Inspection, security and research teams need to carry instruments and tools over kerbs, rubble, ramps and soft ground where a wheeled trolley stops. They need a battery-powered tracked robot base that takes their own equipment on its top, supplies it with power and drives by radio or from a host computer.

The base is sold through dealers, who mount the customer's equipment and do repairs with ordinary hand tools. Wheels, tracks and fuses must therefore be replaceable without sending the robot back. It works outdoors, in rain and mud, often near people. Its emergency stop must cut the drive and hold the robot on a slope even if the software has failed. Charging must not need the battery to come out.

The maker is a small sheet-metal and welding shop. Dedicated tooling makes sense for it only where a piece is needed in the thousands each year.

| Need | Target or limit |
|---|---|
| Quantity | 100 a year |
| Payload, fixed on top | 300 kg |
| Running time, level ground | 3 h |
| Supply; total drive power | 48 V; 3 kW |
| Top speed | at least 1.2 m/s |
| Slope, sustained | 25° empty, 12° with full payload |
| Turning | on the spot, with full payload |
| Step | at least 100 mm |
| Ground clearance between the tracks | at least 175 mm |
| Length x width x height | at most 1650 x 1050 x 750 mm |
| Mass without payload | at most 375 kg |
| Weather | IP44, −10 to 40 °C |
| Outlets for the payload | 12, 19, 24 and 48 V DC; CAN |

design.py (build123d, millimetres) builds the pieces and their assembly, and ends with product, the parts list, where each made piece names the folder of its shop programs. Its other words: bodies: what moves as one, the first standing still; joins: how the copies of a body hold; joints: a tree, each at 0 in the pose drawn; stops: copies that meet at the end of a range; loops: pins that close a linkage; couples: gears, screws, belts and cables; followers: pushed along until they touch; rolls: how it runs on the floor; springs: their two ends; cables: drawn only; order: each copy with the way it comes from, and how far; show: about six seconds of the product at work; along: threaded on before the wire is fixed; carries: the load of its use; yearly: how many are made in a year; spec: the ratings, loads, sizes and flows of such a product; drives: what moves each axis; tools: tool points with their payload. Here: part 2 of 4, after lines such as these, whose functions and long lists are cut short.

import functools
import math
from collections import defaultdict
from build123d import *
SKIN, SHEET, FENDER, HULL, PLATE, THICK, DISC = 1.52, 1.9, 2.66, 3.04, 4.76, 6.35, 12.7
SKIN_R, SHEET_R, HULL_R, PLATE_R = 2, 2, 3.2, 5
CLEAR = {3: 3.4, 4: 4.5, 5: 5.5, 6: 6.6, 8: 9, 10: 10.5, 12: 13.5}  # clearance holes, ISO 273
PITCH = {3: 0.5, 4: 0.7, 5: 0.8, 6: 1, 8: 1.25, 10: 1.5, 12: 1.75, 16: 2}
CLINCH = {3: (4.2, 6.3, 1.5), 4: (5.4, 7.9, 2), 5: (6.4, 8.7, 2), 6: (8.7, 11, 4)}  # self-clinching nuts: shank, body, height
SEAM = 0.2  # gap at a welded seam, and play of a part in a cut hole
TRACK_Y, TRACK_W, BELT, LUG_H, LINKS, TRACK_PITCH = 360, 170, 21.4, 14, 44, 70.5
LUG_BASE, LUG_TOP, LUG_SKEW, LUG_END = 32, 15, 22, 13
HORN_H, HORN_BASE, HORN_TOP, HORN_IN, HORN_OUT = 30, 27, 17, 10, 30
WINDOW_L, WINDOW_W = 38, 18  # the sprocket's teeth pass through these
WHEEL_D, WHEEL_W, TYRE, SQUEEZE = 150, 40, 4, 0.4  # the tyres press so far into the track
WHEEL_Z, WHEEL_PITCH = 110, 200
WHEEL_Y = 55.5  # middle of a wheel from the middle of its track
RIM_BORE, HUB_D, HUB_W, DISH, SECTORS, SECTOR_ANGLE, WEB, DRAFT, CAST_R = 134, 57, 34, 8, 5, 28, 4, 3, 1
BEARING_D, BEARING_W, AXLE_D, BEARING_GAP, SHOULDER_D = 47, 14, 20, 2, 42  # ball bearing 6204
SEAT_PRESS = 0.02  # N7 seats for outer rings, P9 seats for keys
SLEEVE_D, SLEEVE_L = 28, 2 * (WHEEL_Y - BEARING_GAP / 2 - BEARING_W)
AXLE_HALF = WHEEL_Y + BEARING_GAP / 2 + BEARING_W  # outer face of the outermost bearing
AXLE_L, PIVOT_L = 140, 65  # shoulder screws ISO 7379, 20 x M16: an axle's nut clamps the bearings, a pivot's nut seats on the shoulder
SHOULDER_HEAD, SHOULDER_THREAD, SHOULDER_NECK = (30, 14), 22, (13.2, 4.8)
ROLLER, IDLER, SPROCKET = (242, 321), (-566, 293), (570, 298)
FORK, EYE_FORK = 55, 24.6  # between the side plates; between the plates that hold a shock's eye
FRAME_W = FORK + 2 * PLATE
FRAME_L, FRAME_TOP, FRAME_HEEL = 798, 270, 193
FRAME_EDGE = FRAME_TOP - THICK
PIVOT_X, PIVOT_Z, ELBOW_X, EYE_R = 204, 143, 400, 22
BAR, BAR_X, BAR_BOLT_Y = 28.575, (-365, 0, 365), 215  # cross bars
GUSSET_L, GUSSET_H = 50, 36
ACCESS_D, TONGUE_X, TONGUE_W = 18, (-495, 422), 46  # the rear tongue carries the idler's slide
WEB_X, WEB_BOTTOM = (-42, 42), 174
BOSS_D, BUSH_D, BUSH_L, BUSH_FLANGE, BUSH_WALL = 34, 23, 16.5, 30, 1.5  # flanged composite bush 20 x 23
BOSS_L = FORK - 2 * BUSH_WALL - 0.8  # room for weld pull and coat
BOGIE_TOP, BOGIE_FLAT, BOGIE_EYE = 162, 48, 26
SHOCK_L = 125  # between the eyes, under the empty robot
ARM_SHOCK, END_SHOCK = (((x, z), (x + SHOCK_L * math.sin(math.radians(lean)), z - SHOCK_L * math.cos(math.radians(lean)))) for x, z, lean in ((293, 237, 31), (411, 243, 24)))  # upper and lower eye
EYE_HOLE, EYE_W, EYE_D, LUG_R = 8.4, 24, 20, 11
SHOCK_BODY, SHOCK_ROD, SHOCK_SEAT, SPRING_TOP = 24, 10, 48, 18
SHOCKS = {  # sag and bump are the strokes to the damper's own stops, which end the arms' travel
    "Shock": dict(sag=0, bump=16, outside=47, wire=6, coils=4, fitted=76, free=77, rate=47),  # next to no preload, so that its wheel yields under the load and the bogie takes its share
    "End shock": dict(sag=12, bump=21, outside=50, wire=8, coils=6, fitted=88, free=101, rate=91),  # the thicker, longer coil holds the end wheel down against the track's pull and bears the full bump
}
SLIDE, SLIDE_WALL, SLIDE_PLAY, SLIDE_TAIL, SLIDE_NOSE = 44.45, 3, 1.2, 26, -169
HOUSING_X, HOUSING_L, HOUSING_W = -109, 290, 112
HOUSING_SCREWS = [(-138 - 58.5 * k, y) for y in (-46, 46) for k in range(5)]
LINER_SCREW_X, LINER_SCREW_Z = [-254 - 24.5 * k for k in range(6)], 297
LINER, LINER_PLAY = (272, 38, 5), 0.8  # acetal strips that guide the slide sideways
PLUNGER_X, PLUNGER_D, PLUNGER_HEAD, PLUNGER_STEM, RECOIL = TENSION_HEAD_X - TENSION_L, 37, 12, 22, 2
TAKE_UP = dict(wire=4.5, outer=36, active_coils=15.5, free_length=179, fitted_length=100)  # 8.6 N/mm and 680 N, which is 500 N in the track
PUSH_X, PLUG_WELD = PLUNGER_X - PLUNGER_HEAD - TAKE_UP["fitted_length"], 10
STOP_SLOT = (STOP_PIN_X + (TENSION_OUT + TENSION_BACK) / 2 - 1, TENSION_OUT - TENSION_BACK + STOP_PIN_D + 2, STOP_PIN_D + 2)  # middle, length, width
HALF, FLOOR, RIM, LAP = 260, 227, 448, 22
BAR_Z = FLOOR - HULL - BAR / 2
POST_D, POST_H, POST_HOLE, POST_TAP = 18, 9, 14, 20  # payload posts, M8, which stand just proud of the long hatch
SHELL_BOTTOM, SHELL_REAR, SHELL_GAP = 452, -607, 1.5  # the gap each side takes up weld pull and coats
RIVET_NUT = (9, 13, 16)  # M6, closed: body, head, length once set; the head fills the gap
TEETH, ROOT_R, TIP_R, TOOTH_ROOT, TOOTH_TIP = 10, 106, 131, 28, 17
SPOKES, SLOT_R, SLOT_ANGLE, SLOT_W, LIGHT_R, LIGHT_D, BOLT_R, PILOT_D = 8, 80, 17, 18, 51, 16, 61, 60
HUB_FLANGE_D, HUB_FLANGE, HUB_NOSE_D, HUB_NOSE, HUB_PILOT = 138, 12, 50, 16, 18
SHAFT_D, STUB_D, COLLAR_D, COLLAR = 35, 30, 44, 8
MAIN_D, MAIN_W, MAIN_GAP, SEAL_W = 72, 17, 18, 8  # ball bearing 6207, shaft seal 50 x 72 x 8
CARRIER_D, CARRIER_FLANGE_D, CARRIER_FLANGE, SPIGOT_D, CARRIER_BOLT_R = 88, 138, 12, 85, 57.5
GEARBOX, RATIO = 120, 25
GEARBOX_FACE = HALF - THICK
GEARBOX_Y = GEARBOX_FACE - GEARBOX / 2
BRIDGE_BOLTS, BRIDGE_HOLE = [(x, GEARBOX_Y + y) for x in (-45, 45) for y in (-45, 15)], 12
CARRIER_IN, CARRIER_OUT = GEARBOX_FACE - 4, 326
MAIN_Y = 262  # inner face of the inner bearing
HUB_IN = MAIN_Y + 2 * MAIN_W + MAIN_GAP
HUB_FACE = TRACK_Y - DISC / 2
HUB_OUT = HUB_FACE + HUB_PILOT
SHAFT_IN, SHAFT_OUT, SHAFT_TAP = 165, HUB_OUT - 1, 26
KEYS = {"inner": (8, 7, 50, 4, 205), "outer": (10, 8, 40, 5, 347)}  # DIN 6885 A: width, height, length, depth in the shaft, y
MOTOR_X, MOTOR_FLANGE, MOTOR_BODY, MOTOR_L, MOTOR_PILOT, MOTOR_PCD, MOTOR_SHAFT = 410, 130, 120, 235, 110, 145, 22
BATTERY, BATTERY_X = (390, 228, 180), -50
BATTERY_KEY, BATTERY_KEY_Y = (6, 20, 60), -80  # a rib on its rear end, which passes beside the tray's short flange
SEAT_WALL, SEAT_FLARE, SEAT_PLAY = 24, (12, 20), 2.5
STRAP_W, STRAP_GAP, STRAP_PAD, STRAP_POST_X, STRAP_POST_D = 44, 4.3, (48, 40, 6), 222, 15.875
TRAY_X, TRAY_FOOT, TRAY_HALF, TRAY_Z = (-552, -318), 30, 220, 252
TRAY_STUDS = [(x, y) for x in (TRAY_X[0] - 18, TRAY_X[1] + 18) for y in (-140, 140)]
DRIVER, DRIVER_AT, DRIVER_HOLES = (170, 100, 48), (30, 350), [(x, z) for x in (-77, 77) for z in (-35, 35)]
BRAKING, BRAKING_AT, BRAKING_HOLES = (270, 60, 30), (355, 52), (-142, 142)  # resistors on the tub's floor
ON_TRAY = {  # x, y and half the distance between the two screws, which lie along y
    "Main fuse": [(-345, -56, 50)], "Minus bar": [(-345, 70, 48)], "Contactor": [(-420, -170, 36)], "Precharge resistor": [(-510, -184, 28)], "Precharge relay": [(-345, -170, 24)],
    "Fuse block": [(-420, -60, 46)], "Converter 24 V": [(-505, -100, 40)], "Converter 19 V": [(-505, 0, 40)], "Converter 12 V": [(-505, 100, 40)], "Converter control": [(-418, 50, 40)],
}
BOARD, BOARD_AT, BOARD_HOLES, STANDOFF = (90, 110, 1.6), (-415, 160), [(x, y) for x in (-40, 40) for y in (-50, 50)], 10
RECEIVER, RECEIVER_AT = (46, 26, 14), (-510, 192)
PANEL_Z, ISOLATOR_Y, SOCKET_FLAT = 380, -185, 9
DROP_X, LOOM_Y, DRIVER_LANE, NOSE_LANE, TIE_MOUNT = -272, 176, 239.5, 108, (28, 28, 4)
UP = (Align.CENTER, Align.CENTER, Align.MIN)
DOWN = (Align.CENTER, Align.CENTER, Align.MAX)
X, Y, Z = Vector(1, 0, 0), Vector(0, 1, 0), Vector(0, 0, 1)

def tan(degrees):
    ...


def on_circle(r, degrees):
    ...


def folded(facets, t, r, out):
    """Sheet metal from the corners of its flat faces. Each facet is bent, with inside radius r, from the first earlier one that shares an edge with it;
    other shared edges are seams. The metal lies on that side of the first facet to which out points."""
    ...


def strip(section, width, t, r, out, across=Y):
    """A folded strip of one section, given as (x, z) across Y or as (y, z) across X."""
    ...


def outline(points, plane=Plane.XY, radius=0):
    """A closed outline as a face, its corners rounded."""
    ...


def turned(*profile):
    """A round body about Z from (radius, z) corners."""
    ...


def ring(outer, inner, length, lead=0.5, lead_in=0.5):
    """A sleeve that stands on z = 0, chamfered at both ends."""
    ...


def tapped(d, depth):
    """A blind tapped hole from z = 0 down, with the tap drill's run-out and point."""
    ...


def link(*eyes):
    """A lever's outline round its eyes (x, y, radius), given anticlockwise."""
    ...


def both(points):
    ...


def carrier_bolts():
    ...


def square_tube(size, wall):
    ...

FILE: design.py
def make_bar_web():
    # between the side plates at the end of a cross bar
    with BuildPart() as web:
        with BuildSketch():
            Polygon((0, BAR_Z - BAR / 2), (8, BAR_Z - BAR / 2), (FORK, BAR_Z + BAR / 2 + 4), (FORK, FRAME_EDGE), (0, FRAME_EDGE), align=None)
        extrude(amount=PLATE)
    return web.part


def make_bar_gusset():
    # with the bar's web it takes the side force of a skid turn
    with BuildPart() as gusset:
        with BuildSketch():
            Polygon((0, 0), (0, GUSSET_H), (-6, GUSSET_H), (-GUSSET_L, 6), (-GUSSET_L, 0), align=None)
        extrude(amount=PLATE)
    return gusset.part


def lever(links, holes, t):
    with BuildPart() as plate:
        with BuildSketch():
            for eyes in links:
                add(link(*eyes))
            for x, y, d in holes:
                with Locations((x, y)):
                    Circle(d / 2, mode=Mode.SUBTRACT)
        extrude(amount=t)
    return plate.part


def ear(height, r, foot, hole):
    """A round-ended lug about its hole, whose straight foot lies height above it."""
    with BuildPart() as lug:
        with BuildSketch():
            add(link((0, 0, r), (foot / 2, height + r, r), (-foot / 2, height + r, r)) if foot else link((0, 0, r), (0, height + r, r)))
            with Locations((0, height)):
                Rectangle(200, 100, align=(Align.CENTER, Align.MIN), mode=Mode.SUBTRACT)
            Circle(hole / 2, mode=Mode.SUBTRACT)
        extrude(amount=PLATE)
    return lug.part


def end_lug(*tail):
    """Hangs an end shock; its foot butts on the cross bar's web, and tail leads from its eye to the top plate."""
    (x, z), top = END_SHOCK[0], FRAME_EDGE - END_SHOCK[0][1]
    foot = BAR_X[2] + PLATE / 2 + SEAM - x
    with BuildPart() as lug:
        with BuildSketch():
            Polygon((foot, top), (foot, -LUG_R), (0, -LUG_R), (LUG_R, 0), *[(a - x, b - z) for a, b in tail], align=None)
            Circle(LUG_R)
            Circle(EYE_HOLE / 2, mode=Mode.SUBTRACT)
        extrude(amount=PLATE)
    return lug.part


def make_outer_shock_lug():
    return end_lug((TONGUE_X[1], FRAME_EDGE))


def make_rear_shock_lug():
    # runs on as a gusset under the idler's slide
    return end_lug((438, 247), (-TONGUE_X[0], FRAME_EDGE - 6), (-TONGUE_X[0], FRAME_EDGE))


def make_inner_shock_lug():
    return ear(FRAME_EDGE - ARM_SHOCK[0][1], LUG_R, 0, EYE_HOLE)


def make_roller_bracket():
    return ear(ROLLER[1] - FRAME_TOP, EYE_R, 50, SLEEVE_D + SEAM)


def make_cross_bar():
    with BuildPart() as bar:
        Box(BAR, 2 * TRACK_Y - FORK, BAR)
        with Locations((0, BAR_BOLT_Y), (0, -BAR_BOLT_Y)):
            Hole(6)
    return bar.part


# ================================================================ suspension; each arm is drawn about its own pivot
def make_bogie_plate():
    x, z, shoulder = WHEEL_PITCH / 2, WHEEL_Z - PIVOT_Z, BOGIE_TOP - PIVOT_Z - 6
    eyes = [(x, z, BOGIE_EYE), (BOGIE_FLAT, shoulder, 6), (-BOGIE_FLAT, shoulder, 6), (-x, z, BOGIE_EYE)]
    with BuildPart() as plate:
        with BuildSketch():
            add(link(*eyes))
            Circle(EYE_R + 2)
            Circle((BOSS_D + SEAM) / 2, mode=Mode.SUBTRACT)
            with Locations((x, z), (-x, z)):
                Circle((SLEEVE_D + SEAM) / 2, mode=Mode.SUBTRACT)
        extrude(amount=THICK)
    return plate.part


def make_main_arm_plate():
    wheel, elbow, eye = ((x - PIVOT_X, z - PIVOT_Z) for x, z in ((1.5 * WHEEL_PITCH, WHEEL_Z), (ELBOW_X, WHEEL_Z), ARM_SHOCK[1]))
    return lever([[(0, 0, EYE_R + 2), (*wheel, EYE_R + 3)], [(*wheel, EYE_R + 1), (*elbow, EYE_R + 1)], [(*elbow, EYE_R + 2), (*eye, LUG_R + 1)]],
                 [(0, 0, BOSS_D + SEAM), (*wheel, SLEEVE_D + SEAM), (*elbow, BOSS_D + SEAM), (*eye, EYE_HOLE)], THICK)


def make_end_arm_plate():
    x = 2.5 * WHEEL_PITCH - ELBOW_X
    eye = (END_SHOCK[1][0] - ELBOW_X, END_SHOCK[1][1] - WHEEL_Z)
    return lever([[(0, 0, EYE_R), (x, 0, EYE_R)]], [(0, 0, AXLE_D), (x, 0, SLEEVE_D + SEAM), (*eye, ACCESS_D)], PLATE)  # the notch lets the shock's bolt in


def make_end_arm_lug():
    # takes the shock's lower eye
    x = 2.5 * WHEEL_PITCH - ELBOW_X
    eye = (END_SHOCK[1][0] - ELBOW_X, END_SHOCK[1][1] - WHEEL_Z)
    return lever([[(x, 0, EYE_R - 2), (*eye, LUG_R)]], [(x, 0, SLEEVE_D + SEAM), (*eye, EYE_HOLE)], PLATE)

def make_pivot_boss():
    with BuildPart() as boss:
        with Locations((0, 0, -BOSS_L / 2)):
            add(ring(BOSS_D, BUSH_D, BOSS_L, 0.5, 1))
    return boss.part


def make_axle_sleeve():
    with BuildPart() as sleeve:
        with Locations((0, 0, -SLEEVE_L / 2)):
            add(ring(SLEEVE_D, AXLE_D, SLEEVE_L))
    return sleeve.part


# ================================================================ wheels
def wheel_hollow():
    """What the die forms on one side of a wheel: the dish between hub and rim, and five deep sectors."""
    top, bottom = WHEEL_W / 2, DISH + WEB - WHEEL_W / 2
    lean = (top - bottom) * tan(DRAFT / 2)
    with BuildPart() as hollow:
        with BuildSketch(Plane.XY.offset(top - DISH)):
            with PolarLocations(0, SECTORS, 90):
                Polygon((0, 0), on_circle(WHEEL_D, -SECTOR_ANGLE / 2), on_circle(WHEEL_D, SECTOR_ANGLE / 2), align=None)
            Circle(HUB_D / 4, mode=Mode.SUBTRACT)
        extrude(amount=top - DISH - bottom, dir=-Z, taper=DRAFT / 2)
        with Locations((0, 0, top - DISH)):
            Cylinder(WHEEL_D, DISH, align=UP)
        add(turned((HUB_D / 2, top), (RIM_BORE / 2, top), (RIM_BORE / 2 - lean, bottom), (HUB_D / 2 + lean, bottom)), mode=Mode.INTERSECT)
        fillet([edge for edge in hollow.edges() if edge.bounding_box().max.Z < top - DISH / 2], CAST_R)
    return hollow.part


def wheel_hollows():
    hollow = wheel_hollow()
    return hollow, hollow.rotate(Axis.X, 180)


def make_wheel_centre():
    with BuildPart() as wheel:
        Cylinder(WHEEL_D / 2 - TYRE, WHEEL_W)
        add(wheel_hollows(), mode=Mode.SUBTRACT)
        for side in (Plane.XY, Plane.YX):
            r, face = (BEARING_D - SEAT_PRESS) / 2, HUB_W / 2
            with Locations(side):
                add(turned((0, 0), (SHOULDER_D / 2, 0), (SHOULDER_D / 2, BEARING_GAP / 2), (r, BEARING_GAP / 2), (r, face - 0.8), (r + 0.8, face), (HUB_D / 2 + 2, face), (HUB_D / 2 + 2, WHEEL_W), (0, WHEEL_W)), mode=Mode.SUBTRACT)
    return wheel.part


def make_tyre():
    with BuildPart() as tyre:
        r, crown = WHEEL_D / 2, 0.4
        with BuildSketch(Plane.XZ) as section:
            with BuildLine():
                ThreePointArc((r - crown, -WHEEL_W / 2), (r, 0), (r - crown, WHEEL_W / 2))
                Polyline((r - crown, WHEEL_W / 2), (r - TYRE, WHEEL_W / 2), (r - TYRE, -WHEEL_W / 2), (r - crown, -WHEEL_W / 2))
            make_face()
            fillet(section.vertices().group_by(Axis.X)[-1], 2.5)
        revolve(axis=Axis.Z)
    return tyre.part


# ================================================================ tensioner; the housing and the slide lie on z = 0
GUIDE, GUIDE_W = SLIDE + SLIDE_PLAY, SLIDE + 2 * LINER[2] + LINER_PLAY  # inside height and width


def make_tensioner_housing():
    edge = [(HOUSING_W / 2, 0), (GUIDE_W / 2, 0), (GUIDE_W / 2, GUIDE)]
    with BuildPart() as housing:
        with Locations((HOUSING_X - HOUSING_L / 2, 0)):
            add(strip(edge + [(-y, z) for y, z in edge[::-1]], HOUSING_L, PLATE, PLATE_R, Z, X))
        with Locations([(x, y, PLATE) for x, y in HOUSING_SCREWS]):
            Hole(CLEAR[6] / 2 + 0.2, PLATE)
        with BuildSketch(Plane.XZ):
            with Locations([(x, LINER_SCREW_Z - FRAME_TOP) for x in LINER_SCREW_X]):
                Circle(2.5)
        extrude(amount=GUIDE_W, both=True, mode=Mode.SUBTRACT)
    return housing.part


def make_nut_plate():
    with BuildPart() as plate:
        with BuildSketch():
            with Locations((0, -SLIDE_PLAY / 2)):
                RectangleRounded(GUIDE_W - SEAM, GUIDE - SEAM, PLATE_R)
            Circle(6, mode=Mode.SUBTRACT)
        extrude(amount=DISC)
    return plate.part


def make_liner():
    # pegged by the tips of the housing's side screws
    with BuildPart() as liner:
        with BuildSketch():
            with Locations((HOUSING_X - HOUSING_L + LINER[0] / 2, GUIDE / 2 - 2)):
                RectangleRounded(*LINER[:2], 3)
            with Locations([(x, LINER_SCREW_Z - FRAME_TOP) for x in LINER_SCREW_X]):
                Circle(CLEAR[5] / 2, mode=Mode.SUBTRACT)
        extrude(amount=LINER[2])
    return liner.part


def make_push_plate():
    # plug-welded inside the slide
    with BuildPart() as plate:
        with BuildSketch():
            RectangleRounded(SLIDE - 2 * SLIDE_WALL - SEAM, SLIDE - 2 * SLIDE_WALL - SEAM, 3)
        extrude(amount=DISC)
    return plate.part


def make_plunger():
    # the bolt pushes its head, and its stem stops the slide when the track pulls hard
    head, stem, length = PLUNGER_D / 2, PLUNGER_STEM / 2, PLUNGER_HEAD + TAKE_UP["fitted_length"] - RECOIL
    with BuildPart() as plunger:
        add(turned((0, 0), (head - 1, 0), (head, 1), (head, PLUNGER_HEAD - 1), (head - 1, PLUNGER_HEAD), (stem, PLUNGER_HEAD), (stem, length - 2), (stem - 2, length), (0, length)))
    return plunger.part


def make_take_up_spring():
    # drives the idler out when the wheels rise and free track
    return make_ring(TAKE_UP["outer"], TAKE_UP["outer"] - 2 * TAKE_UP["wire"], TAKE_UP["fitted_length"])


def make_idler_slide():
    with BuildPart() as slide:
        extrude(Plane.YZ.offset(IDLER[0] - SLIDE_TAIL) * Pos(0, SLIDE / 2) * square_tube(SLIDE, SLIDE_WALL), SLIDE_NOSE - IDLER[0] + SLIDE_TAIL)
        with Locations(Plane((IDLER[0], 0, IDLER[1] - FRAME_TOP), z_dir=Y)):
            Cylinder((SLEEVE_D + SEAM) / 2, GUIDE, mode=Mode.SUBTRACT)
        with Locations(Plane((PUSH_X - DISC / 2, 0, SLIDE / 2), z_dir=Y)):
            Cylinder(PLUG_WELD / 2, GUIDE, mode=Mode.SUBTRACT)
        with BuildSketch():  # the stop pin runs here
            with Locations((STOP_SLOT[0], 0)):
                SlotOverall(*STOP_SLOT[1:])
        extrude(amount=SLIDE_WALL, mode=Mode.SUBTRACT)
    return slide.part


# ================================================================ track drive; z is the distance from the robot's middle
def hub_bolts():
    return [on_circle(BOLT_R, 360 * (k + 0.5) / SPOKES) for k in range(SPOKES)]


def make_sprocket():
    with BuildPart() as sprocket:
        with BuildSketch() as sketch:
            Circle(ROOT_R)
            root = math.sqrt(ROOT_R**2 - (TOOTH_ROOT / 2) ** 2) - 1
            with BuildSketch(mode=Mode.PRIVATE) as tooth:
                with BuildLine():
                    ThreePointArc((root, TOOTH_ROOT / 2), ((root + TIP_R) / 2, (TOOTH_ROOT + TOOTH_TIP) / 4 + 1.2), (TIP_R, TOOTH_TIP / 2))
                    Line((TIP_R, TOOTH_TIP / 2), (TIP_R, 0))
                    Line((root, TOOTH_ROOT / 2), (root, 0))
                    mirror(about=Plane.XZ)
                make_face()
                fillet([v for v in tooth.vertices().group_by(Axis.X)[-1] if abs(v.Y) > 1], 4)
            with PolarLocations(0, TEETH, 90):
                add(tooth.sketch)
            fillet([v for v in sketch.vertices() if abs(math.hypot(v.X, v.Y) - ROOT_R) < 0.01 and abs(v.Y) > 0.01], 3)
            for k in range(SPOKES):
                SlotArc(Edge.make_three_point_arc(*(on_circle(SLOT_R, 360 * k / SPOKES + a * SLOT_ANGLE / 2) for a in (-1, 0, 1))), SLOT_W, mode=Mode.SUBTRACT)
            with PolarLocations(LIGHT_R, SPOKES):
                Circle(LIGHT_D / 2, mode=Mode.SUBTRACT)
            with Locations(hub_bolts()):
                Circle(CLEAR[6] / 2, mode=Mode.SUBTRACT)
            Circle(PILOT_D / 2, mode=Mode.SUBTRACT)
        extrude(amount=DISC)
    return sprocket.part


def make_sprocket_hub():
    bore, nose, body, flange, back = SHAFT_D / 2, HUB_NOSE_D / 2, PILOT_D / 2 - 0.03, HUB_FLANGE_D / 2, HUB_FACE - HUB_FLANGE
    width, height, _, depth, _ = KEYS["outer"]
    with BuildPart() as hub:
        add(turned((bore, HUB_IN + 0.8), (bore + 0.8, HUB_IN), (nose - 2, HUB_IN), (nose, HUB_IN + 3), (nose, HUB_IN + HUB_NOSE), (body - 1, HUB_IN + HUB_NOSE), (body, HUB_IN + HUB_NOSE + 1), (body, back), (flange - 1, back), (flange, back + 1),
                   (flange, HUB_FACE - 1), (flange - 1, HUB_FACE), (body, HUB_FACE), (body, HUB_OUT - 1), (body - 1, HUB_OUT), (bore + 0.8, HUB_OUT), (bore, HUB_OUT - 0.8)))
        Box(bore + height - depth + 0.3, width, HUB_OUT, align=(Align.MIN, Align.CENTER, Align.MIN), mode=Mode.SUBTRACT)  # keyway, DIN 6885
        with Locations([(*p, HUB_FACE) for p in hub_bolts()]):
            Hole(3, HUB_FLANGE)
    return hub.part


def key_seat(name):
    depth, y = KEYS[name][3:]
    return Plane(((STUB_D if name == "inner" else SHAFT_D) / 2 - depth, 0, y), x_dir=Z, z_dir=X)


def make_drive_shaft():
    stub, collar, seat, slip = STUB_D / 2 - 0.02, COLLAR_D / 2, SHAFT_D / 2 + 0.005, SHAFT_D / 2 - 0.02  # the bearings' seat is k5
    with BuildPart() as shaft:
        add(turned((0, SHAFT_IN), (stub - 1, SHAFT_IN), (stub, SHAFT_IN + 1), (stub, MAIN_Y - COLLAR), (collar - 0.5, MAIN_Y - COLLAR), (collar, MAIN_Y - COLLAR + 0.5), (collar, MAIN_Y - 0.5), (collar - 0.5, MAIN_Y),
                   (seat, MAIN_Y), (seat, HUB_IN - 1), (slip, HUB_IN), (slip, SHAFT_OUT - 1), (slip - 1, SHAFT_OUT), (0, SHAFT_OUT)))
        with Locations((0, 0, SHAFT_OUT)):
            add(tapped(12, SHAFT_TAP), mode=Mode.SUBTRACT)
        for name, (width, height, length, _, _) in KEYS.items():
            with BuildSketch(key_seat(name)):
                SlotOverall(length, width - SEAT_PRESS)
            extrude(amount=height, mode=Mode.SUBTRACT)
    return shaft.part


def make_bearing_housing():
    bore, spigot, flange, barrel, wall, lip = (MAIN_D - SEAT_PRESS) / 2, SPIGOT_D / 2 - 0.03, CARRIER_FLANGE_D / 2, CARRIER_D / 2, HALF + HULL, MAIN_D / 2 - 4
    with BuildPart() as housing:
        add(turned((bore, CARRIER_IN + 1), (bore + 1, CARRIER_IN), (spigot - 1, CARRIER_IN), (spigot, CARRIER_IN + 1), (spigot, wall), (flange - 1, wall), (flange, wall + 1), (flange, wall + CARRIER_FLANGE - 1), (flange - 1, wall + CARRIER_FLANGE),
                   (barrel, wall + CARRIER_FLANGE), (barrel, CARRIER_OUT - 1), (barrel - 1, CARRIER_OUT), (bore + 1, CARRIER_OUT), (bore, CARRIER_OUT - 1), (bore, HUB_IN - MAIN_W), (lip, HUB_IN - MAIN_W), (lip, MAIN_Y + MAIN_W), (bore, MAIN_Y + MAIN_W)))
        with Locations([(*p, wall + CARRIER_FLANGE) for p in carrier_bolts()]):
            Hole(CLEAR[8] / 2, CARRIER_FLANGE)
    return housing.part


def make_drive_spacer():
    with BuildPart() as spacer:
        add(ring(COLLAR_D, SHAFT_D + 0.3, MAIN_GAP))
    return spacer.part


def make_hub_washer():
    with BuildPart() as washer:
        Cylinder(25, THICK, align=UP)
        Hole(CLEAR[12] / 2)
    return washer.part


# ================================================================ trays
BATTERY_Z = FLOOR + SHEET


def make_battery_tray():
    # its flared flanges lead the battery in; turned round, the battery's rib lands on the front one
    x, y, cut, (out, rise) = BATTERY[0] / 2 + SEAT_PLAY, BATTERY[1] / 2 + SEAT_PLAY, 12, SEAT_FLARE
    base = [Vector(a, b, SHEET) for a, b in ((x, cut - y), (x, y - cut), (x - cut, y), (cut - x, y), (-x, y - cut), (-x, BATTERY_KEY_Y + BATTERY_KEY[1]), (5 * cut - x, -y), (x - cut, -y))]
    facets = [base]
    for a, b in zip(base[::2], base[1::2]):
        up, flare = Z * SEAT_WALL, Z * (SEAT_WALL + rise) + (b - a).cross(Z).normalized() * out
        facets += [[a, b, b + up, a + up], [a + up, b + up, b + flare, a + flare]]
    with BuildPart() as tray:
        add(folded(facets, SHEET, SHEET_R, -Z))
    return tray.part


STRAP_Z = BATTERY_Z + BATTERY[2] + STRAP_GAP


def make_battery_strap():
    # slides out sideways once its two knobs are slackened
    with BuildPart() as strap:
        with BuildSketch():
            RectangleRounded(2 * STRAP_POST_X + 36, STRAP_W, 6)
            with Locations(both([(STRAP_POST_X, -STRAP_W / 2)])):
                SlotCenterToCenter(STRAP_W, CLEAR[8], rotation=90, mode=Mode.SUBTRACT)
        extrude(amount=PLATE)
    return strap.part


def make_strap_post():
    with BuildPart() as post:
        Cylinder(STRAP_POST_D / 2, STRAP_Z - FLOOR, align=UP)
        with Locations((0, 0, STRAP_Z - FLOOR)):
            add(tapped(8, POST_TAP), mode=Mode.SUBTRACT)
    return post.part


def tray_holes():
    """Clinch nuts of the tray: x, y, thread."""
    return [(x, y + s * half, 4) for places in ON_TRAY.values() for x, y, half in places for s in (-1, 1)] + [(BOARD_AT[0] + x, BOARD_AT[1] + y, 3) for x, y in BOARD_HOLES]


def make_electrics_tray():
    (a, b), top = TRAY_X, TRAY_Z - HULL
    with BuildPart() as tray:
        add(strip([(a - TRAY_FOOT, FLOOR), (a, FLOOR), (a, top), (b, top), (b, FLOOR), (b + TRAY_FOOT, FLOOR)], 2 * TRAY_HALF, HULL, 4, Z))
        with Locations([(x, y, FLOOR + HULL) for x, y in TRAY_STUDS]):
            Hole(4, HULL)
        for x, y, d in tray_holes():
            with Locations((x, y, TRAY_Z)):
                Hole(CLINCH[d][0] / 2, HULL)
    return tray.part


def make_control_board():
    with BuildPart() as board:
        Box(*BOARD, align=UP)
        with Locations(BOARD_HOLES):
            Hole(1.6)
    return board.part


# ================================================================ bought: tracks
ROLLING_R = WHEEL_D / 2 - SQUEEZE
TRACK_RUN = [(2.5 * WHEEL_PITCH, WHEEL_Z, ROLLING_R), (*SPROCKET, ROOT_R), (*ROLLER, ROLLING_R), (*IDLER, ROLLING_R), (-2.5 * WHEEL_PITCH, WHEEL_Z, ROLLING_R)]


def track_stations():
    """Planes on the track's inner face at every half link, x along it and z outward; the even ones lie at the windows."""
    pairs = list(zip(TRACK_RUN, TRACK_RUN[1:] + TRACK_RUN[:1]))
    turns = [math.degrees(math.atan2(b[1] - a[1], b[0] - a[0]) - math.acos((a[2] - b[2]) / math.dist(a[:2], b[:2]))) for a, b in pairs]
    spans = [math.sqrt(math.dist(a[:2], b[:2]) ** 2 - (a[2] - b[2]) ** 2) for a, b in pairs]
    wraps = [(turns[k] - turns[k - 1]) % 360 for k in range(len(turns))]
    cord = TEETH * TRACK_PITCH / math.tau - ROOT_R  # depth of the steel cords under the inner face
    arcs = [math.radians(w) * (c[2] + cord) for w, c in zip(wraps, TRACK_RUN)]
    pitch = (sum(arcs) + sum(spans)) / LINKS  # as the tension stretches it
    first = arcs[0] + spans[0] + math.radians((90 - turns[0]) % 360) * (ROOT_R + cord)  # a window lies on the sprocket's upright tooth
    stations = []
    for half in range(2 * LINKS):
        s, k = (first + half * pitch / 2) % (LINKS * pitch), 0
        while s > arcs[k] + spans[k]:
            s, k = s - arcs[k] - spans[k], k + 1
        angle = turns[k - 1] + wraps[k] * min(s / arcs[k], 1)
        out, along = Vector(on_circle(1, angle)), Vector(on_circle(1, angle + 90))
        stations.append(Plane(Vector(TRACK_RUN[k][:2]) + out * TRACK_RUN[k][2] + along * max(s - arcs[k], 0), x_dir=along, z_dir=out))
    return stations


def tread_lug(y0, y1):
    def section(width, inset, z):
        a, b = y0 + inset, y1 - inset
        flanks = [Edge.make_bezier(*[(side * width / 2 + skew * LUG_SKEW / 2, y, z) for skew, y in ((1, a), (1, (a + b) / 2), (-1, (a + b) / 2), (-1, b))]) for side in (-1, 1)]
        return Wire([flanks[0], Edge.make_line(flanks[0] @ 1, flanks[1] @ 1), flanks[1], Edge.make_line(flanks[1] @ 0, flanks[0] @ 0)])
    return Solid.make_loft([section(LUG_BASE + 6, 0, BELT - 5), section(LUG_TOP, LUG_END, BELT + LUG_H)], ruled=True)


def guide_horn(side):
    section = lambda length, y0, y1, z: Wire.make_polygon([(-length / 2, side * y0, z), (length / 2, side * y0, z), (length / 2, side * y1, z), (-length / 2, side * y1, z)])
    return Solid.make_loft([section(HORN_BASE, HORN_IN, HORN_OUT, 3), section(HORN_TOP, HORN_IN + 2, HORN_OUT - 6, -HORN_H)], ruled=True)


@functools.cache
def make_track_right():
    # one endless belt, bent smoothly where it wraps the wheels
    stations, edge, middle = track_stations(), TRACK_W / 2 - 1, WINDOW_W / 2 + 1
    blocks = [tread_lug(-edge, -middle), tread_lug(middle, edge), guide_horn(1), guide_horn(-1)]
    with BuildPart() as track:
        with BuildSketch():
            add(link(*[(x, z, r + BELT) for x, z, r in TRACK_RUN]))
            add(link(*TRACK_RUN), mode=Mode.SUBTRACT)
        extrude(amount=TRACK_W / 2, both=True)
        with Locations(stations[::2]):
            Box(WINDOW_L, WINDOW_W, 2 * BELT + 10, mode=Mode.SUBTRACT)
        add([station * block for station in stations[1::2] for block in blocks])
    return track.part


def make_track_left():
    with BuildPart() as track:
        add(make_track_right().mirror(Plane.XY))
    return track.part


# ================================================================ bought: coil-over shock; z runs from the upper eye to the lower
PISTON = (72, 82)


def shock_eye(z):
    return Plane((0, 0, z), z_dir=Y).offset(-EYE_W / 2)


def make_shock_rod():
    with BuildPart() as rod:
        add(turned((0, 5), (8, 5), (8, SPRING_TOP - 4), (SHOCK_SEAT / 2, SPRING_TOP - 3), (SHOCK_SEAT / 2, SPRING_TOP), (SHOCK_ROD / 2, SPRING_TOP), (SHOCK_ROD / 2, PISTON[0]), (9.45, PISTON[0]), (9.45, PISTON[1]), (0, PISTON[1])))
        add(shock_eye(0) * ring(EYE_D, 8.1, EYE_W))
    return rod.part


def make_shock_body(kind="Shock"):
    sag, bump, fitted = (SHOCKS[kind][size] for size in ("sag", "bump", "fitted"))
    r, top, seat, floor = SHOCK_BODY / 2, PISTON[0] - 20, SPRING_TOP + fitted, PISTON[1] + bump
    with BuildPart() as body:
        add(turned((SHOCK_ROD / 2 + 0.05, top), (r, top), (r, seat), (SHOCK_SEAT / 2, seat), (SHOCK_SEAT / 2, seat + 3), (r, seat + 4), (r, SHOCK_L - 14), (8, SHOCK_L - 11), (8, SHOCK_L - 5), (0, SHOCK_L - 5),
                   (0, floor), (9.5, floor), (9.5, PISTON[0] - sag), (SHOCK_ROD / 2 + 0.05, PISTON[0] - sag)))
        with Locations((0, 0, seat)):
            with PolarLocations(SHOCK_SEAT / 2, 6):
                Box(5, 5, 10, mode=Mode.SUBTRACT)  # a hook spanner sets the preload
        add(shock_eye(SHOCK_L) * ring(EYE_D, 8.1, EYE_W))
    return body.part


def make_shock_spring(kind="Shock"):
    outside, wire, coils, fitted = (SHOCKS[kind][size] for size in ("outside", "wire", "coils", "fitted"))
    closed, turns = wire + 0.4, coils + 2  # ends closed and ground
    rise = lambda n: 0.6 + closed * n + (fitted - 1.2 - closed * turns) * min(max(n - 1, 0), coils) / coils
    coil = Edge.make_spline([Vector(*on_circle((outside - wire) / 2, 30 * k), rise(k / 12)) for k in range(round(12 * turns) + 1)])
    with BuildPart() as spring:
        with BuildSketch(Plane(coil @ 0, z_dir=coil % 0)):
            Circle(wire / 2)
        sweep(path=coil, is_frenet=True)
        split(bisect_by=Plane.XY)
        split(bisect_by=Plane.XY.offset(fitted), keep=Keep.BOTTOM)
    return spring.part


# ================================================================ bought: gearbox (placed like the drive shaft) and motor (shaft along z)
def motor_bolts():
    return [on_circle(MOTOR_PCD / 2, 45 + 90 * k) for k in range(4)]


GEARBOX_INPUT = Plane((MOTOR_X - SPROCKET[0], 0, GEARBOX_Y), x_dir=Y, z_dir=X)  # the motor's flange lies here
GEARBOX_REACH, QUILL_D, BEVEL_R = SPROCKET[0] - MOTOR_X, 45, 48


def gearbox_feet():
    """Its mounting holes, in two opposite faces."""
    return [Plane((x, side * GEARBOX / 2, z), z_dir=Y * side) for x, z in BRIDGE_BOLTS for side in (-1, 1)]


def bevel_pinion(play=0):
    heel = GEARBOX_REACH - BEVEL_R
    return turned((0, 8), (21 + play, 8), (21 + play, 70 - play), (30 + play, 70 - play), (30 + play, 90 + play), (21 + play, 90 + play), (21 + play, heel), (12 + play, heel + 20 + play), (0, heel + 20 + play))


def make_gearbox_case():
    with BuildPart() as case:
        with Locations((0, 0, GEARBOX_Y)):
            Box(GEARBOX + 14, GEARBOX, GEARBOX)
        chamfer(case.edges().filter_by(Axis.Z), 8)
        with Locations(GEARBOX_INPUT):
            Cylinder(GEARBOX / 2 - 3, GEARBOX_REACH - 50, align=UP)  # planetary stage
        with BuildSketch(GEARBOX_INPUT):
            RectangleRounded(MOTOR_FLANGE, MOTOR_FLANGE, 12)
        extrude(amount=24)
        with Locations(GEARBOX_INPUT):
            Cylinder(MOTOR_PILOT / 2 + 0.02, 6, align=UP, mode=Mode.SUBTRACT)
            add(bevel_pinion(0.05), mode=Mode.SUBTRACT)
            Cylinder(21.05, 10, align=UP, mode=Mode.SUBTRACT)
            with Locations(motor_bolts()):
                Cylinder(4, 22, align=UP, mode=Mode.SUBTRACT)
        with Locations((0, 0, GEARBOX_Y + 8)):
            Cylinder(BEVEL_R + 2, 26.1, align=UP, mode=Mode.SUBTRACT)  # room of the bevel wheel
        with Locations((0, 0, GEARBOX_FACE)):
            Hole(QUILL_D / 2 + 0.05, GEARBOX)
            Hole(SPIGOT_D / 2, 5)
            with Locations(carrier_bolts()):
                Hole(4, 18)
        with Locations(gearbox_feet()):
            Hole(5, 18)
    return case.part


def make_gearbox_output():
    width, height, _, depth, _ = KEYS["inner"]
    with BuildPart() as quill:
        with Locations((0, 0, GEARBOX_FACE - GEARBOX)):
            add(ring(QUILL_D, STUB_D, GEARBOX - 5, 0.5, 1))
        with Locations((0, 0, GEARBOX_Y)):
            add(turned((QUILL_D / 2 - 1, 12.3), (BEVEL_R - 20, 12.3), (BEVEL_R, 21.3), (BEVEL_R, 34), (QUILL_D / 2 - 1, 34)))  # bevel wheel
        Box(STUB_D / 2 + height - depth + 0.3, width, HALF, align=(Align.MIN, Align.CENTER, Align.MIN), mode=Mode.SUBTRACT)
    return quill.part


def make_gearbox_input():
    with BuildPart() as pinion:
        add(bevel_pinion())
        Cylinder(MOTOR_SHAFT / 2, 60, align=UP, mode=Mode.SUBTRACT)
        Box(MOTOR_SHAFT / 2 + 2.8, 6, 60, align=(Align.MIN, Align.CENTER, Align.MIN), mode=Mode.SUBTRACT)
    return pinion.part


MOTOR_PLUGS = {"power": (0, MOTOR_BODY / 2 + 22, -150), "encoder": (0, MOTOR_BODY / 2 + 12, -215)}


def make_motor_stator():
    with BuildPart() as motor:
        with BuildSketch():
            RectangleRounded(MOTOR_FLANGE, MOTOR_FLANGE, 12)
            with Locations(motor_bolts()):
                Circle(CLEAR[8] / 2, mode=Mode.SUBTRACT)
        extrude(amount=-12)
        with BuildSketch() as frame:
            Rectangle(MOTOR_BODY, MOTOR_BODY)
            chamfer(frame.vertices(), 32)
        extrude(amount=40 - MOTOR_L)  # windings and brake
        Cylinder(48, MOTOR_L, align=DOWN)  # encoder cover
        Cylinder(MOTOR_PILOT / 2, 5, align=UP)
        Cylinder(12.55, 2 * (MOTOR_L - 20), mode=Mode.SUBTRACT)
        with Locations((0, 0, -25)):
            Cylinder(32.5, 110, align=DOWN, mode=Mode.SUBTRACT)
        for d, top in zip((28, 20), MOTOR_PLUGS.values()):
            with Locations(Plane(top, z_dir=Y)):
                Cylinder(d / 2, 30, align=DOWN)
    return motor.part


def make_motor_rotor():
    with BuildPart() as rotor:
        add(turned((0, 57), (MOTOR_SHAFT / 2 - 1, 57), (MOTOR_SHAFT / 2, 56), (MOTOR_SHAFT / 2, 6), (12.5, 6), (12.5, -25.2), (32, -25.2), (32, -134.8), (12.5, -134.8), (12.5, 21 - MOTOR_L), (0, 21 - MOTOR_L)))
        with Locations((0, 0, 12)):
            Box(MOTOR_SHAFT / 2 + 2.5, 6, 40, align=(Align.MIN, Align.CENTER, Align.MIN))  # key
    return rotor.part


# ================================================================ bought: electrics
UNITS = {  # case length, width and height; terminals on its top
    "Main fuse": ((40, 84, 30), {"in": (0, -26), "out": (0, 26), "charge": (-12, 0)}),
    "Minus bar": ((26, 80, 18), {"block": (0, -32), "battery": (0, -16), "charge": (0, 0), "right": (0, 16), "left": (0, 32)}),
    "Contactor": ((56, 56, 58), {"in": (-16, -15), "charge in": (-16, 0), "block": (-16, 15), "right": (16, -15), "charge out": (16, 0), "left": (16, 15), "coil": (0, 22)}),
    "Precharge resistor": ((22, 44, 16), {"a": (0, -15), "b": (0, 15)}),
    "Precharge relay": ((30, 34, 30), {"in": (0, -11), "out": (-8, 0), "coil": (0, 11)}),
    "Fuse block": ((50, 76, 30), {"plus": (15, -26), "minus": (15, 26), "24 V": (-15, -28), "48 V": (-15, -14), "19 V": (-15, 0), "12 V": (-15, 28), "control": (-2, 12)}),
    "Converter": ((74, 64, 32), {"in": (26, 0), "out": (-26, 0)}),
}
TERMINAL_H = 8


def unit(kind, half):
    (length, width, height), terminals = UNITS[kind]
    with BuildPart() as case:
        with BuildSketch():
            RectangleRounded(min(length, 30), 2 * half + 12, 4)
            with Locations((0, half), (0, -half)):
                Circle(CLEAR[4] / 2, mode=Mode.SUBTRACT)
        extrude(amount=3)
        with BuildSketch():
            RectangleRounded(length, width, length / 2 - 1 if kind == "Contactor" else 3)
        extrude(amount=height)
        if kind == "Converter":
            with Locations([(0, y, height) for y in (-26, -20, -14, -8, 8, 14)]):
                Box(length, 3, 16, mode=Mode.SUBTRACT)  # fins
        with Locations([(x, y, height) for x, y in terminals.values()]):
            Cylinder(4, TERMINAL_H, align=UP)
    return case.part


def make_tray_unit(name):
    return unit("Converter" if name.startswith("Converter") else name, ON_TRAY[name][0][2])


DRIVER_PORTS = {"plus": (-30, -1, 7), "minus": (0, -1, 16), "can": (30, -1, 23), "motor": (0, 1, 30), "encoder": (0, 1, 12), "resistor": (40, 1, 30)}  # x, lower or upper edge, height over the pad

def make_servo_driver():
    with BuildPart() as driver:
        with BuildSketch():
            RectangleRounded(*DRIVER[:2], 4)
            with Locations(DRIVER_HOLES):
                Circle(CLEAR[5] / 2, mode=Mode.SUBTRACT)
        extrude(amount=5)
        Box(DRIVER[0] - 36, DRIVER[1], DRIVER[2], align=UP)
        with Locations([(x, 0, DRIVER[2]) for x in range(-56, 57, 8)]):
            Box(4, DRIVER[1], 16, mode=Mode.SUBTRACT)  # fins
        with Locations([(x, edge * DRIVER[1] / 2, z) for x, edge, z in DRIVER_PORTS.values()]):
            Box(20, 2 * TERMINAL_H, 14)
    return driver.part


def make_braking_resistor():
    with BuildPart() as resistor:
        with BuildSketch():
            RectangleRounded(2 * BRAKING_HOLES[1] + 18, BRAKING[1] - 20, 4)
            with Locations([(x, 0) for x in BRAKING_HOLES]):
                Circle(4, mode=Mode.SUBTRACT)
        extrude(amount=3)
        Box(BRAKING[0] - 4, *BRAKING[1:], align=UP)
        with Locations([(0, y, BRAKING[2]) for y in (-22, -12, 12, 22)]):
            Box(BRAKING[0], 4, 6, mode=Mode.SUBTRACT)  # ribs
        with Locations((20 - BRAKING[0] / 2, 0, BRAKING[2])):
            Cylinder(5, TERMINAL_H, align=UP)
    return resistor.part


PLUG_AT, PLUG, BATTERY_PORT_Y = (-BATTERY[0] / 2, -70, 150), (56, 55, 25), 95  # Anderson SB175


def make_battery():
    with BuildPart() as battery:
        Box(*BATTERY, align=UP)
        fillet(battery.edges().filter_by(Axis.Z), 8)
        with BuildSketch(Plane.XZ.offset(-8)) as handle:
            with Locations((0, BATTERY[2])):
                RectangleRounded(130, 70, 16)
                RectangleRounded(106, 50, 8, mode=Mode.SUBTRACT)
        add([extrude(handle.sketch, 16, mode=Mode.PRIVATE).moved(Pos(0, y)) for y in (-75, 75)])
        with Locations((-BATTERY[0] / 2, BATTERY_KEY_Y)):
            Box(*BATTERY_KEY, align=(Align.MAX, Align.CENTER, Align.MIN))
        with Locations(PLUG_AT):
            Box(40, *PLUG[1:], mode=Mode.SUBTRACT)
        with Locations((PLUG_AT[0], BATTERY_PORT_Y, PLUG_AT[2])):
            Cylinder(8, 2 * TERMINAL_H, rotation=(0, 90, 0))  # RS-485 socket
    return battery.part


def make_battery_plug():
    with BuildPart() as plug:
        with Locations((20 - PLUG[0] / 2, 0)):
            Box(*PLUG)
    return plug.part


def make_receiver():
    with BuildPart() as receiver:
        Box(*RECEIVER, align=UP)
        fillet(receiver.edges().filter_by(Axis.Z), 3)
    return receiver.part


def panel_part(thread, behind, *front):
    """A part for one panel hole: its threaded neck and body below z = 0, and its face from (radius, z) corners."""
    with BuildPart() as part:
        add(turned((0, -behind), (thread / 2 - 1, -behind), (thread / 2, 1 - behind), (thread / 2, 0), *front))
    return part.part


ISOLATOR_L, ISOLATOR_STUDS = 44, (-12, 12)
ISOLATOR_GASKET, ISOLATOR_GAP = (40, 22, 1.5), 1.2  # the nut squeezes the gasket to this gap


def make_isolator():
    # its neck passes the panel from behind
    with BuildPart() as isolator:
        add(turned((0, -ISOLATOR_L), (23, -ISOLATOR_L), (23, 0), (11, 0), (11, 18), (5, 18), (5, 2), (0, 2)))
        with Locations([(x, 0, -ISOLATOR_L) for x in ISOLATOR_STUDS]):
            Cylinder(4, TERMINAL_H, align=DOWN)
    return isolator.part


def make_isolator_key():
    with BuildPart() as key:
        with Locations((0, 0, 2)):
            Cylinder(5, 22, align=UP)
        with BuildSketch(Plane.YZ):
            with Locations((0, 31)):
                RectangleRounded(46, 20, 6)
        extrude(amount=4, both=True)
    return key.part


def make_socket(poles):
    with BuildPart() as socket:
        add(panel_part(21, 22, (14.75, 0), (14.75, 3), (12, 3), (12, 13), (8, 13), (8, 5), (0, 5)))
        with Locations((0, SOCKET_FLAT)):
            Box(21, 5, 22, align=(Align.CENTER, Align.MIN, Align.MAX), mode=Mode.SUBTRACT)
        with Locations((0, 0, 5)):
            with PolarLocations(5, poles):
                Hole(1.5 if poles < 6 else 0.75, 8)
    return socket.part


def make_stop_button():
    with BuildPart() as button:
        add(panel_part(22, 47, (14.75, 0), (14.75, 11), (9, 11), (9, 20), (20, 20), (20, 39), (0, 39)))
        fillet(button.edges().group_by(Axis.Z)[-1], 9)
    return button.part


def make_meter():
    return panel_part(52, 32, (29, 0), (29, 3), (26, 6), (0, 6))


def make_lamp():
    return panel_part(10, 20, (11.5, 0), (11.5, 4), (8, 6.5), (0, 7))


def make_aerial():
    return panel_part(6, 12, (5, 0), (5, 12), (4, 44), (0, 46))


def make_elbow_aerial():
    with BuildPart() as aerial:
        add(panel_part(6, 12, (5, 0), (5, 32), (0, 32)))
        with Locations(Plane((0, -6, 32), z_dir=Y)):
            Cone(5.5, 4, 80, align=UP)
    return aerial.part


def make_gland():
    with BuildPart() as gland:
        add(panel_part(12, 14, (7.2, 0), (7.2, 15), (4.7, 21), (0, 21)))
        for z, height in ((0, 5), (6, 7.5)):
            with Locations((0, 0, z)):
                add(hexagon(15, height))
        Hole(2.25)  # closed on its cable
    return gland.part


def make_cable_tie(width, height):
    # drawn up round a bundle of this size, on its stick-on mount
    with BuildPart() as tie:
        with BuildSketch():
            RectangleRounded(*TIE_MOUNT[:2], 2)
        extrude(amount=TIE_MOUNT[2])
        with BuildSketch(Plane.YZ):
            with Locations((0, TIE_MOUNT[2] + height / 2)):
                RectangleRounded(width + 2.4, height + 2.4, 2.4)
                RectangleRounded(width, height, 1.2, mode=Mode.SUBTRACT)
        extrude(amount=1.8, both=True)
    return tie.part


def make_block(length, width, height):
    with BuildPart() as block:
        Box(length, width, height, align=UP)
    return block.part


PANEL_NUTS = {6: (8, 2), 10: (14, 3), 12: (18, 5), 21: (26, 5), 22: (27, 6), 52: (60, 6)}  # across flats, height


def make_panel_nut(thread, flats, height):
    with BuildPart() as nut:
        with BuildSketch():
            RegularPolygon(flats / 2, 6, major_radius=False)
            Circle(thread / 2, mode=Mode.SUBTRACT)
        extrude(amount=height)
    return nut.part


# ================================================================ bought: standard parts
HEX = {3: (5.5, 2, 2.4), 5: (8, 3.5, 4.7), 6: (10, 4, 5.2), 8: (13, 5.3, 6.8), 12: (18, 7.5, 10.8), 16: (24, 10, 14.8)}  # across flats, head, nut
WASHER = {6: (12, 6.4, 1.6), 16: (30, 17, 3)}  # outside, bore, thickness
SOCKET_HEAD = {3: (5.5, 2.5), 4: (7, 3), 5: (8.5, 4), 6: (10, 5), 8: (13, 6), 10: (16, 8)}  # head, key


def shank(d, length):
    return turned((0, 0), (d / 2, 0), (d / 2, 0.6 - length), (d / 2 - 0.6, -length), (0, -length))


def hexagon(flats, height):
    corner, cut = flats / math.sqrt(3), flats * 0.045
    prism = Solid.extrude(outline([on_circle(corner, 60 * k) for k in range(6)]), Z * height)
    return prism & turned((0, 0), (flats / 2 - 0.05, 0), (corner + 0.1, cut), (corner + 0.1, height - cut), (flats / 2 - 0.05, height), (0, height))


def make_cap_screw(d, length):
    head, key = SOCKET_HEAD[d]
    with BuildPart() as screw:
        Cylinder(head / 2, d, align=UP)
        chamfer(screw.edges().group_by(Axis.Z)[-1], d / 12)
        with BuildSketch(Plane.XY.offset(d)):
            RegularPolygon(key / 2, 6, major_radius=False)
        extrude(amount=-0.55 * d, mode=Mode.SUBTRACT)
        add(shank(d, length))
    return screw.part


def make_shoulder_screw(length):
    (head, height), (waist, run), r = SHOULDER_HEAD, SHOULDER_NECK, AXLE_D / 2 - 0.02  # the shoulder is f9
    end = -length - SHOULDER_THREAD
    with BuildPart() as screw:
        add(turned((0, height), (head / 2 - 1.2, height), (head / 2, height - 1.2), (head / 2, 0), (r - 0.6, 0), (r - 0.6, -2), (r, -2), (r, 0.6 - length), (r - 0.6, -length),
                   (waist / 2, -length), (waist / 2, -length - run), (8, -length - run), (8, end + 1.2), (6.8, end), (0, end)))
        with BuildSketch(Plane.XY.offset(height)):
            RegularPolygon(5, 6, major_radius=False)
        extrude(amount=-8.8, mode=Mode.SUBTRACT)
    return screw.part


def make_hex_bolt(d, length):
    with BuildPart() as bolt:
        add(hexagon(*HEX[d][:2]))
        add(shank(d, length))
    return bolt.part


def make_nut(d, nylon=0, flange=0):
    flats, _, height = HEX[d]
    with BuildPart() as nut:
        add(hexagon(flats, d if flange else height))
        if nylon:
            Cylinder(flats * 0.46, height + nylon, align=UP)
        if flange:
            add(turned((0, 0), (flange / 2, 0), (flange / 2, 1.1), (0, d / 2)))
        Hole(d / 2)
    return nut.part


def make_star_knob():
    with BuildPart() as knob:
        with BuildSketch(Plane.XY.offset(13)):
            Circle(20)
            with PolarLocations(22, 7):
                Circle(6, mode=Mode.SUBTRACT)
        extrude(amount=12)
        Cylinder(8, 13, align=UP)
        add(shank(8, 20))
    return knob.part


def make_tapping_screw():
    with BuildPart() as screw:
        add(turned((0, 3.4), (2.6, 3.4), (4, 2), (4, 0), (2.1, 0), (2.1, -9.6), (0.4, -13), (0, -13)))
        with Locations(Pos(0, 0, 3.4), Pos(0, 0, 3.4) * Rot(0, 0, 90)):
            Box(4, 0.9, 4, mode=Mode.SUBTRACT)
    return screw.part


def make_weld_stud(d, length):
    with BuildPart() as stud:
        r, neck = d / 2, d / 2 - PITCH[d] / 3
        add(turned((0, 0), (r + 0.75, 0), (r + 0.75, 0.75), (r + 0.5, 1), (neck, 1), (neck, 2), (r, 2), (r, length - 0.6), (r - 0.6, length), (0, length)))
    return stud.part


def make_clinch_nut(d):
    neck, body, height = CLINCH[d]
    with BuildPart() as nut:
        add(turned((d / 2, -0.9), (neck / 2, -0.9), (neck / 2, 0), (body / 2, 0), (body / 2, height), (d / 2, height)))
    return nut.part


def make_rivet_nut():
    body, head, length = RIVET_NUT
    with BuildPart() as nut:
        add(turned((3.3, SHELL_GAP), (head / 2, SHELL_GAP), (head / 2, 0), (body / 2, 0), (body / 2, -length), (0, -length), (0, 2 - length), (3, 2 - length), (3, -4), (3.3, -4)))  # as set
    return nut.part


def make_standoff():
    with BuildPart() as standoff:
        Cylinder(0.59 * 5.5, STANDOFF, align=UP)
        chamfer(standoff.edges().filter_by(GeomType.CIRCLE), 0.44)
        with BuildSketch():
            RegularPolygon(5.5 / 2, 6, major_radius=False, rotation=30)
        extrude(amount=STANDOFF, mode=Mode.INTERSECT)
        with Locations((0, 0, STANDOFF)):
            Cylinder(1.5, 6, align=DOWN, mode=Mode.SUBTRACT)
        Cylinder(1.5 - 0.65 * PITCH[3], 0.75, align=DOWN)  # undercut
        with Locations((0, 0, -0.75)):
            Cylinder(1.5, 5.25, align=DOWN)
        chamfer(standoff.edges().group_by(Axis.Z)[0], 0.3)
    return standoff.part


def make_rod(d, length):
    with BuildPart() as rod:
        Cylinder(d / 2, length, align=UP)
        chamfer(rod.edges().filter_by(GeomType.CIRCLE), min(0.6, length / 10))
    return rod.part


def make_ring(outer, inner, width):
    with BuildPart() as race:
        Cylinder(outer / 2, width, align=UP)
        Hole(inner / 2)
    return race.part


def make_sealed_race(outer, inner, width):
    """A bearing's outer ring with its balls and seals, which lie below the rings' faces."""
    a, b, seal = inner / 2, outer / 2, outer / 2 - 3.2
    with BuildPart() as race:
        add(turned((a, 0.6), (seal, 0.6), (seal, 0), (b, 0), (b, width), (seal, width), (seal, width - 0.6), (a, width - 0.6)))
    return race.part


def make_bush():
    with BuildPart() as bush:
        a, b = AXLE_D / 2, BUSH_D / 2
        add(turned((a, BUSH_WALL - BUSH_L), (b - 0.2, BUSH_WALL - BUSH_L), (b, BUSH_WALL - BUSH_L + 0.6), (b, 0), (BUSH_FLANGE / 2, 0), (BUSH_FLANGE / 2, BUSH_WALL), (a + 0.8, BUSH_WALL), (a, BUSH_WALL - 0.8)))
    return bush.part


def make_seal():
    a, b, w = HUB_NOSE_D / 2, MAIN_D / 2, SEAL_W
    with BuildPart() as seal:
        add(turned((b, 0), (b, w), (b - 3, w), (b - 3, 2.2), (a + 2.6, 2.2), (a + 2.6, w - 0.5), (a + 1.6, w - 0.5), (a, 5.8), (a + 1.6, 2.2), (a, 1), (a, 0.4), (a + 1.6, 0)))
    return seal.part


def make_key(name):
    width, height, length, _, _ = KEYS[name]
    with BuildPart() as key:
        with BuildSketch():
            SlotOverall(length, width)
        extrude(amount=height)
    return key.part


# ================================================================ layout: where each copy sits, what moves with it and how it goes in
# Every machine screw and plain nut that has no lock of its own is set in threadlocker. A shoulder screw's shoulder is greased, and its thread kept clean.
PLACES, BODIES = defaultdict(list), {"hull": []}
JOINS, JOINTS, LOOPS, STOPS, COUPLES, FOLLOWERS, SPRINGS, DRIVES, ORDER, CABLES = ([] for _ in range(10))
SIDES = {"right": -1, "left": 1}
ENDS = {"front": 1, "rear": -1}


def put(piece, place, body="hull"):
    """Places one more copy of the piece, and gives its name."""
    PLACES[piece].append(place.location if isinstance(place, Plane) else place)
    BODIES.setdefault(body, []).append(name := f"{piece}-{len(PLACES[piece])}")
    return name


def join(how, part, *others):
    JOINS.extend([other, part, how] for other in others)


def step(names, way=None, travel=60, **more):
    return {"put": [names] if isinstance(names, str) else list(names), **({"from": list(way), "travel": travel} if way else {}), **more}


def reach_in(names, *moves):
    """A step for what goes into the hull: its moves, from its place outward."""
    return step(names, path=[list(move) for move in moves])


def group(name, *steps):
    ORDER.append({"group": name, "steps": list(steps)})
    return "@" + name


def hinge(name, on, moves, at, axis=Y, **more):
    JOINTS.append({"name": name, "type": "hinge", "on": on, "moves": moves, "at": list(at), "axis": list(axis), **more})


def across(x, y, z, way=1):
    """A round part whose axis points along y."""
    return Plane((x, y, z), x_dir=X, z_dir=Y * way)


def upright(x, y, z, t, end=1):
    """A flat plate stood up with its middle at y; end = -1 turns it to face the rear."""
    return Plane((x, y + end * t / 2, z), x_dir=X * end, z_dir=-Y * end)


def crosswise(x, y, z, side, t=PLATE):
    """A plate stood across the robot with its middle at x; its own x points outward on that side."""
    return Plane((x - side * t / 2, y, z), x_dir=Y * side, z_dir=X * side)


def fork(piece, x, y, z, gap, t, body, end=1):
    """Two like plates, gap apart about y: the right one, then the left."""
    return [put(piece, upright(x, y + s * (gap + t) / 2, z, t, end), body) for s in (-1, 1)]


def fit_nut(x, y, z, seat, body):
    """Washer and nut on the inner end of a shoulder screw, seat from the middle of the track."""
    way = -math.copysign(1, y)
    ORDER.extend(step(put(piece, across(x, y + way * at, z, way), body), Y * way, 30) for piece, at in (("Washer M16", seat), ("Nut M16", seat + WASHER[16][2])))


def fit_pivot(x, y, z, body):
    """A shoulder screw from outside, through both plates of a fork and the bushes between them."""
    out = math.copysign(1, y)
    ORDER.append(step(put("Pivot screw", across(x, y + out * FRAME_W / 2, z, out), body), Y * out, 100))
    fit_nut(x, y, z, PIVOT_L - FRAME_W / 2, body)


def arm_range(pivot, eyes, kind):
    """The angles between which a shock lets its arm swing."""
    a, b = (math.dist(pivot, eye) for eye in eyes)
    angle = lambda length: math.degrees(math.acos((a**2 + b**2 - length**2) / (2 * a * b)))
    return [math.trunc(100 * (angle(SHOCK_L) - angle(SHOCK_L - stroke))) / 100 for stroke in (-SHOCKS[kind]["sag"], SHOCKS[kind]["bump"])]


def fit_bushes(boss, x, y, z, body):
    """Presses two bushes into a boss; gives the steps."""
    bushes = [put("Pivot bush", across(x, y + s * BOSS_L / 2, z, s), body) for s in (-1, 1)]
    join("press", boss, *bushes)
    return [step(bush, Y * s, 25) for bush, s in zip(bushes, (-1, 1))]


def fit_wheels(name, x, y, z, body, clocked):
    """A wheel on each side of a sleeve, and a shoulder screw from outside through all three; gives the tyres."""
    tyres, steps, out = [], {}, math.copysign(1, y)
    axle = put("Axle screw", across(x, y + out * AXLE_HALF, z, out), body)
    for s in (-1, 1):
        wheel = f"{name} {'outer' if s * y > 0 else 'inner'}"
        at = across(x, y + s * WHEEL_Y, z, s).location
        centre, tyre, spacer = put("Wheel centre", at * Rot(0, 0, clocked), wheel), put("Tyre", at, wheel), put("Wheel spacer", at * Pos(0, 0, -BEARING_GAP / 2), body)
        seats = [at * Pos(0, 0, lift) for lift in (-BEARING_GAP / 2 - BEARING_W, BEARING_GAP / 2)]
        bearings = [[put("Wheel bearing outer", seat, wheel), put("Wheel bearing inner", seat, body)] for seat in seats]
        join("overmould", centre, tyre)
        join("press", centre, *(outer for outer, _ in bearings))
        hinge(wheel, body, wheel, at.position)
        steps[s] = step(group(wheel, step(centre), step(tyre, in_place="poured"), step(bearings[0], Y * -s, 30), step(spacer, Y * s, 30), step(bearings[1], Y * s, 30), *[step(axle, Y * s, 170)] * (s == out)), Y * s, 170 if s == out else 65)
        tyres.append((wheel, tyre))
    ORDER.extend((steps[out], steps[-out]))
    fit_nut(x, y, z, AXLE_HALF, body)
    return tyres


def fit_shock(name, kind, eyes, end, y, arm, cheek):
    top, foot = (Vector(end * x, y, z) for x, z in eyes)
    down, out = (foot - top).normalized(), math.copysign(1, y)
    at = Plane(top, x_dir=Y.cross(down), z_dir=down)
    rod, body, spring = put(kind + " rod", at, name + " rod"), put(kind + " body", at, name + " body"), put(kind + " spring", at.offset(SPRING_TOP), name + " rod")
    hinge(name + " eye", "hull", name + " rod", top)
    stroke = [-SHOCKS[kind]["sag"], SHOCKS[kind]["bump"]]
    JOINTS.append({"name": name, "type": "slide", "on": name + " rod", "moves": name + " body", "at": list(foot), "axis": list(-down), "range": stroke})
    STOPS.extend({"joint": name, "at": at, "between": [rod, body]} for at in stroke)
    LOOPS.append({"between": [name + " body", arm], "at": list(foot), "axis": list(Y)})
    SPRINGS.append({"copy": spring, "from": [name + " rod", list(top + down * SPRING_TOP)], "to": [name + " body", list(top + down * (SPRING_TOP + SHOCKS[kind]["fitted"]))]})
    bolts = []
    for eye, holder, t in ((top, "hull", PLATE), (foot, arm, cheek)):
        half = EYE_FORK / 2 + t
        bolts += [step(put("Screw M8x50", across(eye.X, y + out * half, eye.Z, out), holder), Y * out, 70), step(put("Lock nut M8", across(eye.X, y - out * half, eye.Z, -out), holder), Y * -out, 25)]
    return rod, body, spring, down, bolts


# ---- undercarriage: two welded side frames on three cross bars
BARS = [put("Cross bar", Pos(x, 0, BAR_Z)) for x in BAR_X]
ORDER.append(step(BARS))
FRAME = {}
for side, s in SIDES.items():
    y = s * TRACK_Y
    top = put("Top plate", Pos(0, y, FRAME_EDGE))
    plates = fork("Side plate", 0, y, 0, FORK, PLATE, "hull")[::s]  # inner, outer
    webs = [put("Web", Plane((x, y, WEB_BOTTOM), x_dir=Y, z_dir=X)) for x in WEB_X]
    ties = [put(piece, crosswise(x, y, 0, 1)) for piece, x in (("Tabbed web", -PIVOT_X), ("Tabbed web", PIVOT_X), ("Tie", 0))]
    lugs = [lug for end in ENDS.values() for lug in fork("Inner shock lug", end * ARM_SHOCK[0][0], y, ARM_SHOCK[0][1], EYE_FORK, PLATE, "hull")]
    lugs += [lug for piece, end in (("Outer shock lug", 1), ("Rear shock lug", -1)) for lug in fork(piece, end * END_SHOCK[0][0], y, END_SHOCK[0][1], EYE_FORK, PLATE, "hull", end)]
    brackets = [put("Roller bracket", Plane((ROLLER[0], y + k * (EYE_FORK + PLATE) / 2 - PLATE / 2, ROLLER[1]), x_dir=X, z_dir=Y)) for k in (-1, 1)]
    sleeve = put("Axle sleeve", across(ROLLER[0], y, ROLLER[1]))
    bar_webs = [put("Bar web", crosswise(x, y - s * FORK / 2, 0, s)) for x in BAR_X]
    gussets = [put("Bar gusset", crosswise(x, y - s * FRAME_W / 2, BAR_Z + BAR / 2, s)) for x in BAR_X]
    for bar, web, gusset in zip(BARS, bar_webs, gussets):
        join("weld", bar, web, gusset)
    join("weld", top, *lugs, *webs, *ties[:2], *bar_webs, *plates, *brackets)  # MIG, in a jig
    join("weld", sleeve, *brackets)
    join("weld", plates[0], *BARS, *webs, *ties, *bar_webs, *gussets)
    join("weld", plates[1], *webs, *ties, *bar_webs)
    ORDER.append(step(group(side + " frame", step(top), step(lugs, -Z), step(webs + ties[:2] + bar_webs, -Z), step(plates[0], Y * -s), step(ties[2], Y * s), step(plates[1], Y * s), step(gussets, Y * -s), step(brackets, Z), step(sleeve, Y * s, 90)), Y * s))
    FRAME[side] = dict(top=top, webs=webs, tyres=[])

# ---- suspension; an end arm's range holds with its main arm at rest, and moves down as the main arm rises
ARM_RANGE, END_RANGE = arm_range((PIVOT_X, PIVOT_Z), ARM_SHOCK, "Shock"), arm_range((ELBOW_X, WHEEL_Z), END_SHOCK, "End shock")
